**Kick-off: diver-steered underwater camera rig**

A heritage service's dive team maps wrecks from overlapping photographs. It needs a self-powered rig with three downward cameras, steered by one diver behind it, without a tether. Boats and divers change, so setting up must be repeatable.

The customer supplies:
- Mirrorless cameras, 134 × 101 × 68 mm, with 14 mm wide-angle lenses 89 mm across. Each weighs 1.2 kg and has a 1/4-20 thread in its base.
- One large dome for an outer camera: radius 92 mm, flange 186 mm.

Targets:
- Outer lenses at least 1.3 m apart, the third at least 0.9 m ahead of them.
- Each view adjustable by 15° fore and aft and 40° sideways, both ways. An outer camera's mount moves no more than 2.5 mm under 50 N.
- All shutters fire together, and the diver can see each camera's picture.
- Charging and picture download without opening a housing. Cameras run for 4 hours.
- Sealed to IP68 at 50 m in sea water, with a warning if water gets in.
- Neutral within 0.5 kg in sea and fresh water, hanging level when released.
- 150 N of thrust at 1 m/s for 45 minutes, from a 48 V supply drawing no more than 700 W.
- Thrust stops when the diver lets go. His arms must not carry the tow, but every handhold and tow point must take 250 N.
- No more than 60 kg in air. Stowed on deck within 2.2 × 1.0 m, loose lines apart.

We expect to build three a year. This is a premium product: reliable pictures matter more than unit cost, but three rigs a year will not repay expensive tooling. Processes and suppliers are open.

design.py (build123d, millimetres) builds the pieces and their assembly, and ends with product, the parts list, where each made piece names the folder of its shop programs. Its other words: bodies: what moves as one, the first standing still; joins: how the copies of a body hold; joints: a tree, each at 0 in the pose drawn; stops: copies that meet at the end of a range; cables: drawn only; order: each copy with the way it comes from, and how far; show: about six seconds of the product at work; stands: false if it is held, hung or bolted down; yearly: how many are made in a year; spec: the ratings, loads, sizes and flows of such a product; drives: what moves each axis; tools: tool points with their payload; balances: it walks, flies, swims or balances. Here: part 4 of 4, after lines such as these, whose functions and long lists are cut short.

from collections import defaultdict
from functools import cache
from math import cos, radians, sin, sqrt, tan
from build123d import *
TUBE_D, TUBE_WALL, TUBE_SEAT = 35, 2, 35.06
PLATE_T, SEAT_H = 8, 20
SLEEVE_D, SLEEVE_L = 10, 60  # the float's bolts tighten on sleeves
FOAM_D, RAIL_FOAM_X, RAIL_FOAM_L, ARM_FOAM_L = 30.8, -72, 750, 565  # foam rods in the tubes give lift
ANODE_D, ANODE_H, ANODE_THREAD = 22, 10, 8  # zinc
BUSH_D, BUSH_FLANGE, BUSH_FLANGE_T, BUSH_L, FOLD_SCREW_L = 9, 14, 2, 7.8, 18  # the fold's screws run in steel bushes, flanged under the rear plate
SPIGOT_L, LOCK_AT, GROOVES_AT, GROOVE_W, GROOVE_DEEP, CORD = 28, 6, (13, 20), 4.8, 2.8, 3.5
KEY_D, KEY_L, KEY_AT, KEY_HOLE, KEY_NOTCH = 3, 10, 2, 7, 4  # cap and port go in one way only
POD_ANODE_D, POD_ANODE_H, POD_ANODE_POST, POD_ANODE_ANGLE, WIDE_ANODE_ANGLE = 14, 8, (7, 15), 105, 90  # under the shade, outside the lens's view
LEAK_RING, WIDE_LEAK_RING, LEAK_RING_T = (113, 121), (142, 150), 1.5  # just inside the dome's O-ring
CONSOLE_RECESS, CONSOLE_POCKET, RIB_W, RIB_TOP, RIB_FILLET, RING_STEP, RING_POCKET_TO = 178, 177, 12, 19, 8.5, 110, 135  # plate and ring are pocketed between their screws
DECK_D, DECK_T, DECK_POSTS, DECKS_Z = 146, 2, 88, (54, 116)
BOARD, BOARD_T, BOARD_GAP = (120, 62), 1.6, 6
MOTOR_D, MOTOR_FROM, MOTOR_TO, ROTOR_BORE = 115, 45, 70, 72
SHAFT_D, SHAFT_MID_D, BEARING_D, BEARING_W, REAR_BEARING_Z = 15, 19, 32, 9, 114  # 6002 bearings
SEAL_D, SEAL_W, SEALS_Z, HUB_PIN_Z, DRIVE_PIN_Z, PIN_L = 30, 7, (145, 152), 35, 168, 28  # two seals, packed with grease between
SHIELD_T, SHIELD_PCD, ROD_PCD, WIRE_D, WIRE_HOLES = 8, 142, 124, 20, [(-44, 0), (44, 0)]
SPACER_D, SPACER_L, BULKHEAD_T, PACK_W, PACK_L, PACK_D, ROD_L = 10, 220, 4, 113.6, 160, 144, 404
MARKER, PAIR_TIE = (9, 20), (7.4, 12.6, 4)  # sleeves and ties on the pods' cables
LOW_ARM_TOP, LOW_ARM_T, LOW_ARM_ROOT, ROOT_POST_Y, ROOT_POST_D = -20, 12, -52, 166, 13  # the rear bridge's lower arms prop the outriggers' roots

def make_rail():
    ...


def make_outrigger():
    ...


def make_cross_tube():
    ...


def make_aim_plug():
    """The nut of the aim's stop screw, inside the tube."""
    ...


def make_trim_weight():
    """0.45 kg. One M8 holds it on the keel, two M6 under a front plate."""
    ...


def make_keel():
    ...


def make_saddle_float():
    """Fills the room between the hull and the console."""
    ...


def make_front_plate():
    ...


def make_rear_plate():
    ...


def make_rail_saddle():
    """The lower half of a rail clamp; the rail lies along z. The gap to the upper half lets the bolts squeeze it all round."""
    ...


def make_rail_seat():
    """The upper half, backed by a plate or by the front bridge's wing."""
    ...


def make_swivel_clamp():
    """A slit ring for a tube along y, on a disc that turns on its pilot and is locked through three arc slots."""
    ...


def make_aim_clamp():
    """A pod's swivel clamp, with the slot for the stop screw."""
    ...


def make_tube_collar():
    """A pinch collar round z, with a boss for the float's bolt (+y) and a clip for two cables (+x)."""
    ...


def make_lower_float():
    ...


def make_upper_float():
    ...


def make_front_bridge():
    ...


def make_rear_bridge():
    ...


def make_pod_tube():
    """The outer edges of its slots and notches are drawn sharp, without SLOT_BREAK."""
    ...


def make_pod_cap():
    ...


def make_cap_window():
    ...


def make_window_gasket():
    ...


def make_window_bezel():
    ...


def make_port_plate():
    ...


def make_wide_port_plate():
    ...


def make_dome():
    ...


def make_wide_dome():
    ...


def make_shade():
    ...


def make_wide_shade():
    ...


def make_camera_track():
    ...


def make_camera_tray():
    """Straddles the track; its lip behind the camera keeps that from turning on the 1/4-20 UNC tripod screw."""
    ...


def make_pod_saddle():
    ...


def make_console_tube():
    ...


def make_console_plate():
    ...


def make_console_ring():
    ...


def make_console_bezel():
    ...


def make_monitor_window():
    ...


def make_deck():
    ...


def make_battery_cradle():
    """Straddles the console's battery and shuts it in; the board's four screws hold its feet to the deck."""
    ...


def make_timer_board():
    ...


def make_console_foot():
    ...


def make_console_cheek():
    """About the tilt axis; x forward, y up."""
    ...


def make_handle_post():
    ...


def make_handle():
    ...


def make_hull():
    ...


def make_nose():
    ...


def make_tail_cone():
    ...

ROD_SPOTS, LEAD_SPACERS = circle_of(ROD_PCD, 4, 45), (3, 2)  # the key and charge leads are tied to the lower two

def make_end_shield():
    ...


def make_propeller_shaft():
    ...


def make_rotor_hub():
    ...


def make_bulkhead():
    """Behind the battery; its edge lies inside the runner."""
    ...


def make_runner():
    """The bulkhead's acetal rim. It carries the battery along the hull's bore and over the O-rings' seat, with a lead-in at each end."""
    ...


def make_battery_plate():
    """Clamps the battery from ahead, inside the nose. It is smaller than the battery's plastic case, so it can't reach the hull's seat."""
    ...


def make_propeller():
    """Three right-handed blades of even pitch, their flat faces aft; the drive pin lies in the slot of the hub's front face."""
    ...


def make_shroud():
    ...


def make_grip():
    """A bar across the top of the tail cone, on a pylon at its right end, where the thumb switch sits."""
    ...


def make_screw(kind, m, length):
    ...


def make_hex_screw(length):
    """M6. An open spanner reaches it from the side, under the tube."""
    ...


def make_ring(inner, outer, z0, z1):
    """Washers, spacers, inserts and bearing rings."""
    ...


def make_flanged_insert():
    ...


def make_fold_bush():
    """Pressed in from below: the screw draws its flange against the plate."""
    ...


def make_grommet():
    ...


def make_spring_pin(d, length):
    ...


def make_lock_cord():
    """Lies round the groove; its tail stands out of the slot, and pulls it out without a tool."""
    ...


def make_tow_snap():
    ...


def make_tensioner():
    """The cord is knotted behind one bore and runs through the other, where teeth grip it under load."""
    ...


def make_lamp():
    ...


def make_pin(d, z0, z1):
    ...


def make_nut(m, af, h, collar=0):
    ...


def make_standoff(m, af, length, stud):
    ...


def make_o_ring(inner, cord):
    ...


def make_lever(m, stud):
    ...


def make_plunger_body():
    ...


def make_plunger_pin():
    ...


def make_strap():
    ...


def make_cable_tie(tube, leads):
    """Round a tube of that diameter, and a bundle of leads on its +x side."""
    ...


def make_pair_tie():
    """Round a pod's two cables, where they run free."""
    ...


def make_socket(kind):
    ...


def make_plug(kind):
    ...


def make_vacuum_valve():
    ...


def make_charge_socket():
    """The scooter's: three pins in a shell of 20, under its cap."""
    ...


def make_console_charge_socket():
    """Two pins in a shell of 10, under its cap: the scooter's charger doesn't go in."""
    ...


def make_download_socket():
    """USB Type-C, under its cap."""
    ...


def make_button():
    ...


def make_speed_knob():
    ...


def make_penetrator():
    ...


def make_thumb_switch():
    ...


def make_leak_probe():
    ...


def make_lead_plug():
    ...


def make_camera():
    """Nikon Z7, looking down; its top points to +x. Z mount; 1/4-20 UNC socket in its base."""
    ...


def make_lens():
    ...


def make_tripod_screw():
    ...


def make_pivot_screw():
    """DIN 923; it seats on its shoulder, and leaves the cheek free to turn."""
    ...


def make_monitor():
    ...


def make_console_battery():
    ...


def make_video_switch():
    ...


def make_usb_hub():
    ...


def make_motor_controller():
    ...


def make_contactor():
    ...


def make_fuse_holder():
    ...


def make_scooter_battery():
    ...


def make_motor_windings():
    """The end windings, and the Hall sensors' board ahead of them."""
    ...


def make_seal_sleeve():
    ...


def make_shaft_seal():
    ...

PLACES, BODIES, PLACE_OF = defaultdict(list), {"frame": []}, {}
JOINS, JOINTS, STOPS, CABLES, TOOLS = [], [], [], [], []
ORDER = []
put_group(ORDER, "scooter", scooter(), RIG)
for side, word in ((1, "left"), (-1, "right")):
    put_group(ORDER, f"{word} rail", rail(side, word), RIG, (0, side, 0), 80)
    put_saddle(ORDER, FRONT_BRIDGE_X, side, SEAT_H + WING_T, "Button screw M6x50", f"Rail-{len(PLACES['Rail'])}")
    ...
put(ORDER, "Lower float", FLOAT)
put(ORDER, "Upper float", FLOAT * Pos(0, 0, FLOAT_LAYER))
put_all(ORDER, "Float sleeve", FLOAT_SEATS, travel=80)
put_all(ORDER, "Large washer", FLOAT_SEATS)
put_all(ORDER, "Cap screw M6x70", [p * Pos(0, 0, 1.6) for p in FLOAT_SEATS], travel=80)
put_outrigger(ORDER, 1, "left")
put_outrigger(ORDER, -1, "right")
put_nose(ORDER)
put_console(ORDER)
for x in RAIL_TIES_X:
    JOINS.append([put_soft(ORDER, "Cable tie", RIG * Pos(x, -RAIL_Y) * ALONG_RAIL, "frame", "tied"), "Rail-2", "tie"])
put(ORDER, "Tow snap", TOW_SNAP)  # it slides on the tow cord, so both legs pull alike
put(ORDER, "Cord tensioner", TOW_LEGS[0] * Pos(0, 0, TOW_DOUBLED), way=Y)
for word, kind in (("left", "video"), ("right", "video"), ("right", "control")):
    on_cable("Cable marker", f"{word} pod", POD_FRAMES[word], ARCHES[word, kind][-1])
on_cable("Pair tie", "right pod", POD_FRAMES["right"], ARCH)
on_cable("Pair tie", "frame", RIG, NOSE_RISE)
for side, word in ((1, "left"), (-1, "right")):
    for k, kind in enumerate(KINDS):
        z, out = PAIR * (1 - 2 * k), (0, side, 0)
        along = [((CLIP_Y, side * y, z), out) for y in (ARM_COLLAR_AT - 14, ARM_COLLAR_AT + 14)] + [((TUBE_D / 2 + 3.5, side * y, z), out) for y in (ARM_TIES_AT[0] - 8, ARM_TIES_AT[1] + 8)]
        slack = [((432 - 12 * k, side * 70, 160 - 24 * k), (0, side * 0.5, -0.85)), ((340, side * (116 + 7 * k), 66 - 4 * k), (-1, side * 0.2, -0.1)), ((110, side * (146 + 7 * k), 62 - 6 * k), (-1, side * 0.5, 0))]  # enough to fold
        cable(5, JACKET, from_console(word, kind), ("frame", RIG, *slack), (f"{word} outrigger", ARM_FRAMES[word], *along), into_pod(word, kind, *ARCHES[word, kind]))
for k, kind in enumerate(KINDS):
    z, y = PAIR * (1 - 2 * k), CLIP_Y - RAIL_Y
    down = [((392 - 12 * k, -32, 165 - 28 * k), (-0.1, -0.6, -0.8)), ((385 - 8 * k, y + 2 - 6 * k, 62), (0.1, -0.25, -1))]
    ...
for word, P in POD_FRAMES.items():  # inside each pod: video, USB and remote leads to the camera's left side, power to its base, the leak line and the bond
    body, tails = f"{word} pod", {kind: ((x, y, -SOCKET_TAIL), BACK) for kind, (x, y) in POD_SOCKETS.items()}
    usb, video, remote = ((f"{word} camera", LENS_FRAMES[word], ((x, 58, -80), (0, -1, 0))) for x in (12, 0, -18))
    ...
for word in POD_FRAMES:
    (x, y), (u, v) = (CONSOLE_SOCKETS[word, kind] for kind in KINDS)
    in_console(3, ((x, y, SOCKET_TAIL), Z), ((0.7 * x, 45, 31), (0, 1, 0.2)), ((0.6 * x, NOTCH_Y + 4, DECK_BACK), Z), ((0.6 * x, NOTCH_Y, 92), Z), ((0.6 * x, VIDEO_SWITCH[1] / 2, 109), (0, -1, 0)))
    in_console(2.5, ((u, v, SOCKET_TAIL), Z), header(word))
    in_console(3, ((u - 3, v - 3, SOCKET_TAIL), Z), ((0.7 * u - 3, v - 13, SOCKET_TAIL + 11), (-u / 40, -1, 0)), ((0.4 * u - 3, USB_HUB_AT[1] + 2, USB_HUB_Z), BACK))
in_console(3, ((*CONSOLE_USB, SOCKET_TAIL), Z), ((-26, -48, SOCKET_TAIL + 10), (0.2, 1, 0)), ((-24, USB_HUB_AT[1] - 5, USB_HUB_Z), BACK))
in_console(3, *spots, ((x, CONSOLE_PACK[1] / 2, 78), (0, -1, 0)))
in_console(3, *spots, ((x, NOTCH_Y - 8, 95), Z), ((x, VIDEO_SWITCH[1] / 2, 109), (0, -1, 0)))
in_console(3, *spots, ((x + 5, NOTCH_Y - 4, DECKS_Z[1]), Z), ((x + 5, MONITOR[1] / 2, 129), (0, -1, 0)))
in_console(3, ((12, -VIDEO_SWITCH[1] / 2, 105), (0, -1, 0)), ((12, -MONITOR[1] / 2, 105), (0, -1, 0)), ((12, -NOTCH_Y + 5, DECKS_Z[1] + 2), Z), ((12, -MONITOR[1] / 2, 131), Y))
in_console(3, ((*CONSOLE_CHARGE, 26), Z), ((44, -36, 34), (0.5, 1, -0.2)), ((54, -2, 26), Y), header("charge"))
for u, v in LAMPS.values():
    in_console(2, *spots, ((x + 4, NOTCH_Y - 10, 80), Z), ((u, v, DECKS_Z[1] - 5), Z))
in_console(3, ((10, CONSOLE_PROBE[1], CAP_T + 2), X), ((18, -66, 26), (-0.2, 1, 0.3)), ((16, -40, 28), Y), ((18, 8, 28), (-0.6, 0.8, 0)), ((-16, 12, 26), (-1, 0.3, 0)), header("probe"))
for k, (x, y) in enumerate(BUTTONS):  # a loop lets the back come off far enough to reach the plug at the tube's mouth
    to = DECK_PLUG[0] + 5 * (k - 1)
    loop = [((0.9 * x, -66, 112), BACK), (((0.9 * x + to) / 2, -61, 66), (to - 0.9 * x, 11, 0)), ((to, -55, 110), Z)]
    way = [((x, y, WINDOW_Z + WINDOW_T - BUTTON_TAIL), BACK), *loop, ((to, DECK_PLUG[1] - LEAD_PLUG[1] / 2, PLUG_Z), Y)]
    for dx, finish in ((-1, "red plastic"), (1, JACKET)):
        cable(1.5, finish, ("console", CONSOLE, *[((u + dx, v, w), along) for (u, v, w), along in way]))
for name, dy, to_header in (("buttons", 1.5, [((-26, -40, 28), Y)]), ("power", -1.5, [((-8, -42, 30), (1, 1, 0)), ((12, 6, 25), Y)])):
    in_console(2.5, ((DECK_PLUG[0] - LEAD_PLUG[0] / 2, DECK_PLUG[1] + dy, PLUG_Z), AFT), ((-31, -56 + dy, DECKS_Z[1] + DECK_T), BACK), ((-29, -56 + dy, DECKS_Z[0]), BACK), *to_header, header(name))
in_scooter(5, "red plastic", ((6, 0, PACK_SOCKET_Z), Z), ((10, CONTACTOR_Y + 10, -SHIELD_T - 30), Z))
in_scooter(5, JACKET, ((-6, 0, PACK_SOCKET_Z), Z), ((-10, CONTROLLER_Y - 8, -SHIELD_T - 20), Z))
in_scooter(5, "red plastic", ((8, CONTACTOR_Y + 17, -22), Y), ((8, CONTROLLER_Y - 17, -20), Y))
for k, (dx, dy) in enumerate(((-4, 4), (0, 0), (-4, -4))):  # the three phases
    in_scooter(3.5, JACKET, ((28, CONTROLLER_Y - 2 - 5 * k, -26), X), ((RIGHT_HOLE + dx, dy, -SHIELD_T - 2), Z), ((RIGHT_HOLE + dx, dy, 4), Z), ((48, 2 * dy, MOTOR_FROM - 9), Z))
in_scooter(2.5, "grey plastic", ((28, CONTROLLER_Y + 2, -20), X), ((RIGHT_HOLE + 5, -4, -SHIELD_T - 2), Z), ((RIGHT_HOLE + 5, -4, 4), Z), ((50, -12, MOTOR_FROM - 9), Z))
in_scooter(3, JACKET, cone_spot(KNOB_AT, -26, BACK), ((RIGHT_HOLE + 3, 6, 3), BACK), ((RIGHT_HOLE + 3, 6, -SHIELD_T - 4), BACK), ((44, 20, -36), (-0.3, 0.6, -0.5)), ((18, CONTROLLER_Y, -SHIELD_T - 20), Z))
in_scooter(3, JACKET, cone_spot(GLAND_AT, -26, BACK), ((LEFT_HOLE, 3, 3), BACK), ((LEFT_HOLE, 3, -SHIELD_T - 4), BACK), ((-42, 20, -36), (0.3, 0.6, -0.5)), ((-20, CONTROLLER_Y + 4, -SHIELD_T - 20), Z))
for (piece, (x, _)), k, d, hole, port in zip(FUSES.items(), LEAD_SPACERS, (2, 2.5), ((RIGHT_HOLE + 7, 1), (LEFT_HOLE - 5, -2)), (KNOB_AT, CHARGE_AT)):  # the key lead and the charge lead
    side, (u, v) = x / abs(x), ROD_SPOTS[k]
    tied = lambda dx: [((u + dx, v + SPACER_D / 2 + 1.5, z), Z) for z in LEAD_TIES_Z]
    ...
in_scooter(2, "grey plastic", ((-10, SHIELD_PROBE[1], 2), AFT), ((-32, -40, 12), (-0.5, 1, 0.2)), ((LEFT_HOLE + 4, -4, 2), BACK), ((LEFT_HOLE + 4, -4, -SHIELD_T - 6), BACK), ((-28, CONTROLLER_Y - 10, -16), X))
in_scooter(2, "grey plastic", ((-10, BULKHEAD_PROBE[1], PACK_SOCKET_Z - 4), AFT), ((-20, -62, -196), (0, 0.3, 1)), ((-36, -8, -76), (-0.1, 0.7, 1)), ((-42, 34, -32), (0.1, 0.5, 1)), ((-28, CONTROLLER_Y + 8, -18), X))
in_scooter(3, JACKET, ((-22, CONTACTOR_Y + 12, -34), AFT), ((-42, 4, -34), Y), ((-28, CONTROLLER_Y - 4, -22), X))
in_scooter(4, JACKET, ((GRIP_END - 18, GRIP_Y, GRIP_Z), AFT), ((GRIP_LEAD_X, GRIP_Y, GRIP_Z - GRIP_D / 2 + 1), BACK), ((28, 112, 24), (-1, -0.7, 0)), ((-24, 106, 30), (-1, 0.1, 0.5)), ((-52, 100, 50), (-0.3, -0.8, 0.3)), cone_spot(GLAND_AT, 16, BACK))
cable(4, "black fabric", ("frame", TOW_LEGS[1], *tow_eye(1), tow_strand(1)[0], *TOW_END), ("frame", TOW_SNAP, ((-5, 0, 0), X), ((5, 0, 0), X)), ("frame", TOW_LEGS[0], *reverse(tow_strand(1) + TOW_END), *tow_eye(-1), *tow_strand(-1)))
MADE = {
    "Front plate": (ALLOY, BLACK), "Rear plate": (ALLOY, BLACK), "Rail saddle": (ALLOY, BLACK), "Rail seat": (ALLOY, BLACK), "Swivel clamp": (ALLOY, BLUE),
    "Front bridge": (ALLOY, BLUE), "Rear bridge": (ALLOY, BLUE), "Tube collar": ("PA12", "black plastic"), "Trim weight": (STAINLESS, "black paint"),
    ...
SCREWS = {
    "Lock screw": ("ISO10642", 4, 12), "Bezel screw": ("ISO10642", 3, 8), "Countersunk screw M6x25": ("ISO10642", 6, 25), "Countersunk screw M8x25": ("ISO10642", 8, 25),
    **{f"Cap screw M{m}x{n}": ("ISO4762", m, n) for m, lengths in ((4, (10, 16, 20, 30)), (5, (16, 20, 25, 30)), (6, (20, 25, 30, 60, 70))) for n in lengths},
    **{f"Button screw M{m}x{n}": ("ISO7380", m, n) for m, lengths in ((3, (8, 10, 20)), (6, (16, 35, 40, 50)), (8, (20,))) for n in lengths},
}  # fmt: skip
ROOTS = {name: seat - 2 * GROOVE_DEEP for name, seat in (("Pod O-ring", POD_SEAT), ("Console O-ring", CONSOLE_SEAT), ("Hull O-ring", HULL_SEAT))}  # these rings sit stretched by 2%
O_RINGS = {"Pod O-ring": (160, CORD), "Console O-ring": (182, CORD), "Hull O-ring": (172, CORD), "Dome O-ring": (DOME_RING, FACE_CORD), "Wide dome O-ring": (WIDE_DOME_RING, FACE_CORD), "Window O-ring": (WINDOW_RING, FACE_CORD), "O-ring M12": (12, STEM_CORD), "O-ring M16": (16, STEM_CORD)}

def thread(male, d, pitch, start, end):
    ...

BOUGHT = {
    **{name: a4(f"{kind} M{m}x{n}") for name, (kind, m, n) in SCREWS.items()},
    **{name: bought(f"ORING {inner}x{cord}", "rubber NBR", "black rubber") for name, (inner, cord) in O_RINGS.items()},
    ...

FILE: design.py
PIECES = {name: {"folder": name.lower().replace(" ", "_"), "material": material, "finish": finish} for name, (material, finish) in MADE.items()}
PIECES["End shield"]["threads"] = [thread(False, 5, 0.8, (x, y, 0), (x, y, -SHIELD_T)) for x, y in ROD_SPOTS]


def copies(piece, shape):
    return [place * shape for place in PLACES[piece]]


if __name__ == "__main__":
    assembly = Compound(
        children=[
            *copies("Front plate", make_front_plate()),  # Front plate
            *copies("Rear plate", make_rear_plate()),  # Rear plate
            *copies("Rail saddle", make_rail_saddle()),  # Rail saddle
            *copies("Rail seat", make_rail_seat()),  # Rail seat
            *copies("Trim weight", make_trim_weight()),  # Trim weight
            *copies("Keel", make_keel()),  # Keel
            *copies("Saddle float", make_saddle_float()),  # Saddle float
            *copies("Swivel clamp", make_swivel_clamp()),  # Swivel clamp
            *copies("Aim clamp", make_aim_clamp()),  # Aim clamp
            *copies("Aim plug", make_aim_plug()),  # Aim plug
            *copies("Front bridge", make_front_bridge()),  # Front bridge
            *copies("Rear bridge", make_rear_bridge()),  # Rear bridge
            *copies("Tube collar", make_tube_collar()),  # Tube collar
            *copies("Lower float", make_lower_float()),  # Lower float
            *copies("Upper float", make_upper_float()),  # Upper float
            *copies("Pod tube", make_pod_tube()),  # Pod tube
            *copies("Pod cap", make_pod_cap()),  # Pod cap
            *copies("Window bezel", make_window_bezel()),  # Window bezel
            *copies("Cap window", make_cap_window()),  # Cap window
            *copies("Window gasket", make_window_gasket()),  # Window gasket
            *copies("Port plate", make_port_plate()),  # Port plate
            *copies("Wide port plate", make_wide_port_plate()),  # Wide port plate
            *copies("Shade", make_shade()),  # Shade
            *copies("Wide shade", make_wide_shade()),  # Wide shade
            *copies("Camera track", make_camera_track()),  # Camera track
            *copies("Camera tray", make_camera_tray()),  # Camera tray
            *copies("Pod saddle", make_pod_saddle()),  # Pod saddle
            *copies("Console tube", make_console_tube()),  # Console tube
            *copies("Console plate", make_console_plate()),  # Console plate
            *copies("Console ring", make_console_ring()),  # Console ring
            *copies("Console bezel", make_console_bezel()),  # Console bezel
            *copies("Monitor window", make_monitor_window()),  # Monitor window
            *copies("Deck", make_deck()),  # Deck
            *copies("Battery cradle", make_battery_cradle()),  # Battery cradle
            *copies("Timer board", make_timer_board()),  # Timer board
            *copies("Console foot", make_console_foot()),  # Console foot
            *copies("Console cheek", make_console_cheek()),  # Console cheek
            *copies("Handle post", make_handle_post()),  # Handle post
            *copies("Handle", make_handle()),  # Handle
            *copies("Hull", make_hull()),  # Hull
            *copies("Nose", make_nose()),  # Nose
            *copies("Tail cone", make_tail_cone()),  # Tail cone
            *copies("End shield", make_end_shield()),  # End shield
            *copies("Rotor hub", make_rotor_hub()),  # Rotor hub
            *copies("Propeller shaft", make_propeller_shaft()),  # Propeller shaft
            *copies("Bulkhead", make_bulkhead()),  # Bulkhead
            *copies("Runner", make_runner()),  # Runner
            *copies("Battery plate", make_battery_plate()),  # Battery plate
            *copies("Propeller", make_propeller()),  # Propeller
            *copies("Shroud", make_shroud()),  # Shroud
            *copies("Grip", make_grip()),  # Grip
            *copies("Lock screw", make_screw(*SCREWS["Lock screw"])),  # Lock screw
            *copies("Bezel screw", make_screw(*SCREWS["Bezel screw"])),  # Bezel screw
            *copies("Countersunk screw M6x25", make_screw(*SCREWS["Countersunk screw M6x25"])),  # Countersunk screw M6x25
            *copies("Countersunk screw M8x25", make_screw(*SCREWS["Countersunk screw M8x25"])),  # Countersunk screw M8x25
            *copies("Hex screw M6x16", make_hex_screw(16)),  # Hex screw M6x16
            *copies("Hex screw M6x18", make_hex_screw(FOLD_SCREW_L)),  # Hex screw M6x18
            *copies("Cap screw M4x10", make_screw(*SCREWS["Cap screw M4x10"])),  # Cap screw M4x10
            *copies("Cap screw M4x16", make_screw(*SCREWS["Cap screw M4x16"])),  # Cap screw M4x16
            *copies("Cap screw M4x20", make_screw(*SCREWS["Cap screw M4x20"])),  # Cap screw M4x20
            *copies("Cap screw M4x30", make_screw(*SCREWS["Cap screw M4x30"])),  # Cap screw M4x30
            *copies("Cap screw M5x16", make_screw(*SCREWS["Cap screw M5x16"])),  # Cap screw M5x16
            *copies("Cap screw M5x20", make_screw(*SCREWS["Cap screw M5x20"])),  # Cap screw M5x20
            *copies("Cap screw M5x25", make_screw(*SCREWS["Cap screw M5x25"])),  # Cap screw M5x25
            *copies("Cap screw M5x30", make_screw(*SCREWS["Cap screw M5x30"])),  # Cap screw M5x30
            *copies("Cap screw M6x20", make_screw(*SCREWS["Cap screw M6x20"])),  # Cap screw M6x20
            *copies("Cap screw M6x25", make_screw(*SCREWS["Cap screw M6x25"])),  # Cap screw M6x25
            *copies("Cap screw M6x30", make_screw(*SCREWS["Cap screw M6x30"])),  # Cap screw M6x30
            *copies("Cap screw M6x60", make_screw(*SCREWS["Cap screw M6x60"])),  # Cap screw M6x60
            *copies("Cap screw M6x70", make_screw(*SCREWS["Cap screw M6x70"])),  # Cap screw M6x70
            *copies("Button screw M3x8", make_screw(*SCREWS["Button screw M3x8"])),  # Button screw M3x8
            *copies("Button screw M3x10", make_screw(*SCREWS["Button screw M3x10"])),  # Button screw M3x10
            *copies("Button screw M3x20", make_screw(*SCREWS["Button screw M3x20"])),  # Button screw M3x20
            *copies("Button screw M6x16", make_screw(*SCREWS["Button screw M6x16"])),  # Button screw M6x16
            *copies("Button screw M6x35", make_screw(*SCREWS["Button screw M6x35"])),  # Button screw M6x35
            *copies("Button screw M6x40", make_screw(*SCREWS["Button screw M6x40"])),  # Button screw M6x40
            *copies("Button screw M6x50", make_screw(*SCREWS["Button screw M6x50"])),  # Button screw M6x50
            *copies("Button screw M8x20", make_screw(*SCREWS["Button screw M8x20"])),  # Button screw M8x20
            *copies("Pod O-ring", make_o_ring(ROOTS["Pod O-ring"], CORD)),  # Pod O-ring
            *copies("Console O-ring", make_o_ring(ROOTS["Console O-ring"], CORD)),  # Console O-ring
            *copies("Hull O-ring", make_o_ring(ROOTS["Hull O-ring"], CORD)),  # Hull O-ring
            *copies("Dome O-ring", make_o_ring(*O_RINGS["Dome O-ring"])),  # Dome O-ring
            *copies("Wide dome O-ring", make_o_ring(*O_RINGS["Wide dome O-ring"])),  # Wide dome O-ring
            *copies("Window O-ring", make_o_ring(*O_RINGS["Window O-ring"])),  # Window O-ring
            *copies("O-ring M12", make_o_ring(*O_RINGS["O-ring M12"])),  # O-ring M12
            *copies("O-ring M16", make_o_ring(*O_RINGS["O-ring M16"])),  # O-ring M16
            *copies("Pivot screw", make_pivot_screw()),  # Pivot screw
            *copies("Rail", make_rail()),  # Rail
            *copies("Outrigger", make_outrigger()),  # Outrigger
            *copies("Cross tube", make_cross_tube()),  # Cross tube
            *copies("Rail foam", make_pin(FOAM_D, 0, RAIL_FOAM_L)),  # Rail foam
            *copies("Outrigger foam", make_pin(FOAM_D, 0, ARM_FOAM_L)),  # Outrigger foam
            *copies("Float sleeve", make_ring(6.4, SLEEVE_D, 0, -SLEEVE_L)),  # Float sleeve
            *copies("Root post", make_ring(6.4, ROOT_POST_D, 0, SEAT_H - LOW_ARM_TOP)),  # Root post
            *copies("Anode", make_ring(5.3, ANODE_D, 0, ANODE_H)),  # Anode
            *copies("Pod anode", make_ring(4.3, POD_ANODE_D, 0, POD_ANODE_H)),  # Pod anode
            *copies("Anode post", make_ring(4.3, POD_ANODE_POST[0], 0, POD_ANODE_POST[1])),  # Anode post
            *copies("Tow snap", make_tow_snap()),  # Tow snap
            *copies("Cord tensioner", make_tensioner()),  # Cord tensioner
            *copies("Lock cord", make_lock_cord()),  # Lock cord
            *copies("Washer M5", make_ring(5.3, 10, 0, 1)),  # Washer M5
            *copies("Washer M6", make_ring(6.4, 12, 0, 1.6)),  # Washer M6
            *copies("Washer M8", make_ring(8.4, 16, 0, 1.6)),  # Washer M8
            *copies("Washer M10", make_ring(10.5, 20, 0, 2)),  # Washer M10
            *copies("Large washer", make_ring(6.4, 18, 0, 1.6)),  # Large washer
            *copies("Lock nut M3", make_nut(3, 5.5, 2.4, 1.6)),  # Lock nut M3
            *copies("Lock nut M5", make_nut(5, 8, 4.7, 1.5)),  # Lock nut M5
            *copies("Lock nut M10", make_nut(10, 16, 8.4, 3)),  # Lock nut M10
            *copies("Plunger nut", make_nut(10, 16, 5)),  # Plunger nut
            *copies("Insert M4", make_ring(4, 5, 0, -8)),  # Insert M4
            *copies("Insert M6", make_flanged_insert()),  # Insert M6
            *copies("Fold bush", make_fold_bush()),  # Fold bush
            *copies("Cross pin", make_spring_pin(5, PIN_L)),  # Cross pin
            *copies("Key pin", make_spring_pin(KEY_D, KEY_L)),  # Key pin
            *copies("Tie rod", make_pin(5, 0, -ROD_L)),  # Tie rod
            *copies("Spacer", make_ring(5.3, SPACER_D, 0, -SPACER_L)),  # Spacer
            *copies("Battery sleeve", make_ring(5.3, 10, 0, -PACK_L)),  # Battery sleeve
            *copies("Board spacer", make_ring(3.2, 6, 0, BOARD_GAP)),  # Board spacer
            *copies("Short post", make_standoff(4, 7, DECKS_Z[0] - RIB_TOP, 6)),  # Short post
            *copies("Long post", make_standoff(4, 7, 60, 8)),  # Long post
            *copies("Clamp lever", make_lever(6, 25)),  # Clamp lever
            *copies("Tilt lever", make_lever(8, 20)),  # Tilt lever
            *copies("Plunger body", make_plunger_body()),  # Plunger body
            *copies("Plunger pin", make_plunger_pin()),  # Plunger pin
            *copies("Strap", make_strap()),  # Strap
            *copies("Cable tie", make_cable_tie(TUBE_D, 12.4)),  # Cable tie
            *copies("Lead tie", make_cable_tie(SPACER_D, 6)),  # Lead tie
            *copies("Pair tie", make_pair_tie()),  # Pair tie
            *copies("Cable marker", make_ring(5, MARKER[0], -MARKER[1] / 2, MARKER[1] / 2)),  # Cable marker
            *copies("Grommet", make_grommet()),  # Grommet
            *copies("Bulkhead socket", make_socket("control")),  # Bulkhead socket
            *copies("Cable plug", make_plug("control")),  # Cable plug
            *copies("Video socket", make_socket("video")),  # Video socket
            *copies("Video plug", make_plug("video")),  # Video plug
            *copies("Vacuum valve", make_vacuum_valve()),  # Vacuum valve
            *copies("Charge socket", make_charge_socket()),  # Charge socket
            *copies("Console charge socket", make_console_charge_socket()),  # Console charge socket
            *copies("Download socket", make_download_socket()),  # Download socket
            *copies("Button", make_button()),  # Button
            *copies("Power button", make_button()),  # Power button
            *copies("Button nut", make_nut(12, 18, 6)),  # Button nut
            *copies("Speed knob", make_speed_knob()),  # Speed knob
            *copies("Penetrator", make_penetrator()),  # Penetrator
            *copies("Thumb switch", make_thumb_switch()),  # Thumb switch
            *copies("Leak probe", make_leak_probe()),  # Leak probe
            *copies("Leak ring", make_ring(*LEAK_RING, 0, -LEAK_RING_T)),  # Leak ring
            *copies("Wide leak ring", make_ring(*WIDE_LEAK_RING, 0, -LEAK_RING_T)),  # Wide leak ring
            *copies("Lead plug", make_lead_plug()),  # Lead plug
            *copies("Alarm lamp", make_lamp()),  # Alarm lamp
            *copies("Run lamp", make_lamp()),  # Run lamp
            *copies("Dome", make_dome()),  # Dome
            *copies("Wide dome", make_wide_dome()),  # Wide dome
            *copies("Camera", make_camera()),  # Camera
            *copies("Lens", make_lens()),  # Lens
            *copies("Tripod screw", make_tripod_screw()),  # Tripod screw
            *copies("Monitor", make_monitor()),  # Monitor
            *copies("Video switch", make_video_switch()),  # Video switch
            *copies("USB hub", make_usb_hub()),  # USB hub
            *copies("Console battery", make_console_battery()),  # Console battery
            *copies("Scooter battery", make_scooter_battery()),  # Scooter battery
            *copies("Motor controller", make_motor_controller()),  # Motor controller

            *copies("Contactor", make_contactor()),  # Contactor
            *copies("Fuse holder", make_fuse_holder()),  # Fuse holder
            *copies("Charge fuse", make_fuse_holder()),  # Charge fuse
            *copies("Motor stack", make_ring(87, MOTOR_D, MOTOR_FROM, MOTOR_TO)),  # Motor stack
            *copies("Motor windings", make_motor_windings()),  # Motor windings
            *copies("Motor rotor", make_ring(ROTOR_BORE, 85.8, MOTOR_FROM, MOTOR_TO)),  # Motor rotor
            *copies("Bearing inner ring", make_ring(SHAFT_D, 20.4, 0, BEARING_W)),  # Bearing inner ring
            *copies("Bearing outer ring", make_ring(20.5, BEARING_D, 0, BEARING_W)),  # Bearing outer ring
            *copies("Shaft seal", make_shaft_seal()),  # Shaft seal
            *copies("Seal sleeve", make_seal_sleeve()),  # Seal sleeve
        ]
    )

product = {
    "name": "Diver-steered camera rig",
    "yearly": 3,
    "pieces": {**PIECES, **BOUGHT},
    "bodies": BODIES,
    "joins": JOINS,
    "joints": JOINTS,
    "stops": STOPS,
    "drives": [{"joint": "propeller", "by": ["Motor stack-1", "Motor rotor-1"], "rated": 4.3, "peak": 12, "speed": 7200}],
    "tools": TOOLS,
    "balances": True,  # it swims: neutral within 0.2 kg, its centre of buoyancy 7 above its centre of mass (4 in fresh water, three weights off)
    "stands": False,  # held by the diver
    "cables": CABLES,
    "order": ORDER,
    "show": [
        {"move": {"left fold": 85, "right fold": 85}, "seconds": 1.2},
        {"move": {"left fold": 0, "right fold": 0, "console tilt": 20}, "seconds": 1.4},
        {"move": {"left toe": -20, "right toe": 20, "left aim": -15, "right aim": -15, "nose aim": -15, "nose toe": 10, "propeller": 720}, "seconds": 1.2},
        {"move": {"left toe": 0, "right toe": 0, "left aim": 0, "right aim": 0, "nose aim": 0, "nose toe": 0, "console tilt": 0, "propeller": 1440}, "seconds": 1.2},
        {"move": {"propeller": 2880}, "seconds": 1.5, "steady": True},
    ],
    "spec": {
        "grams": 54000,
        "volts": 48,
        "watts": 700,
        "ip": 68,  # to 50 m
        "loads": [{"on": "Grip-1", "newtons": 250, "way": [-1, 0, 0]}, {"on": "Handle-1", "newtons": 250, "way": [-1, 0, 0]}, {"on": "Shroud-1", "newtons": 250, "way": [-1, 0, 0]}, {"joint": "propeller", "newton_metres": 12}],  # the diver in tow; the motor's peak
    },
}
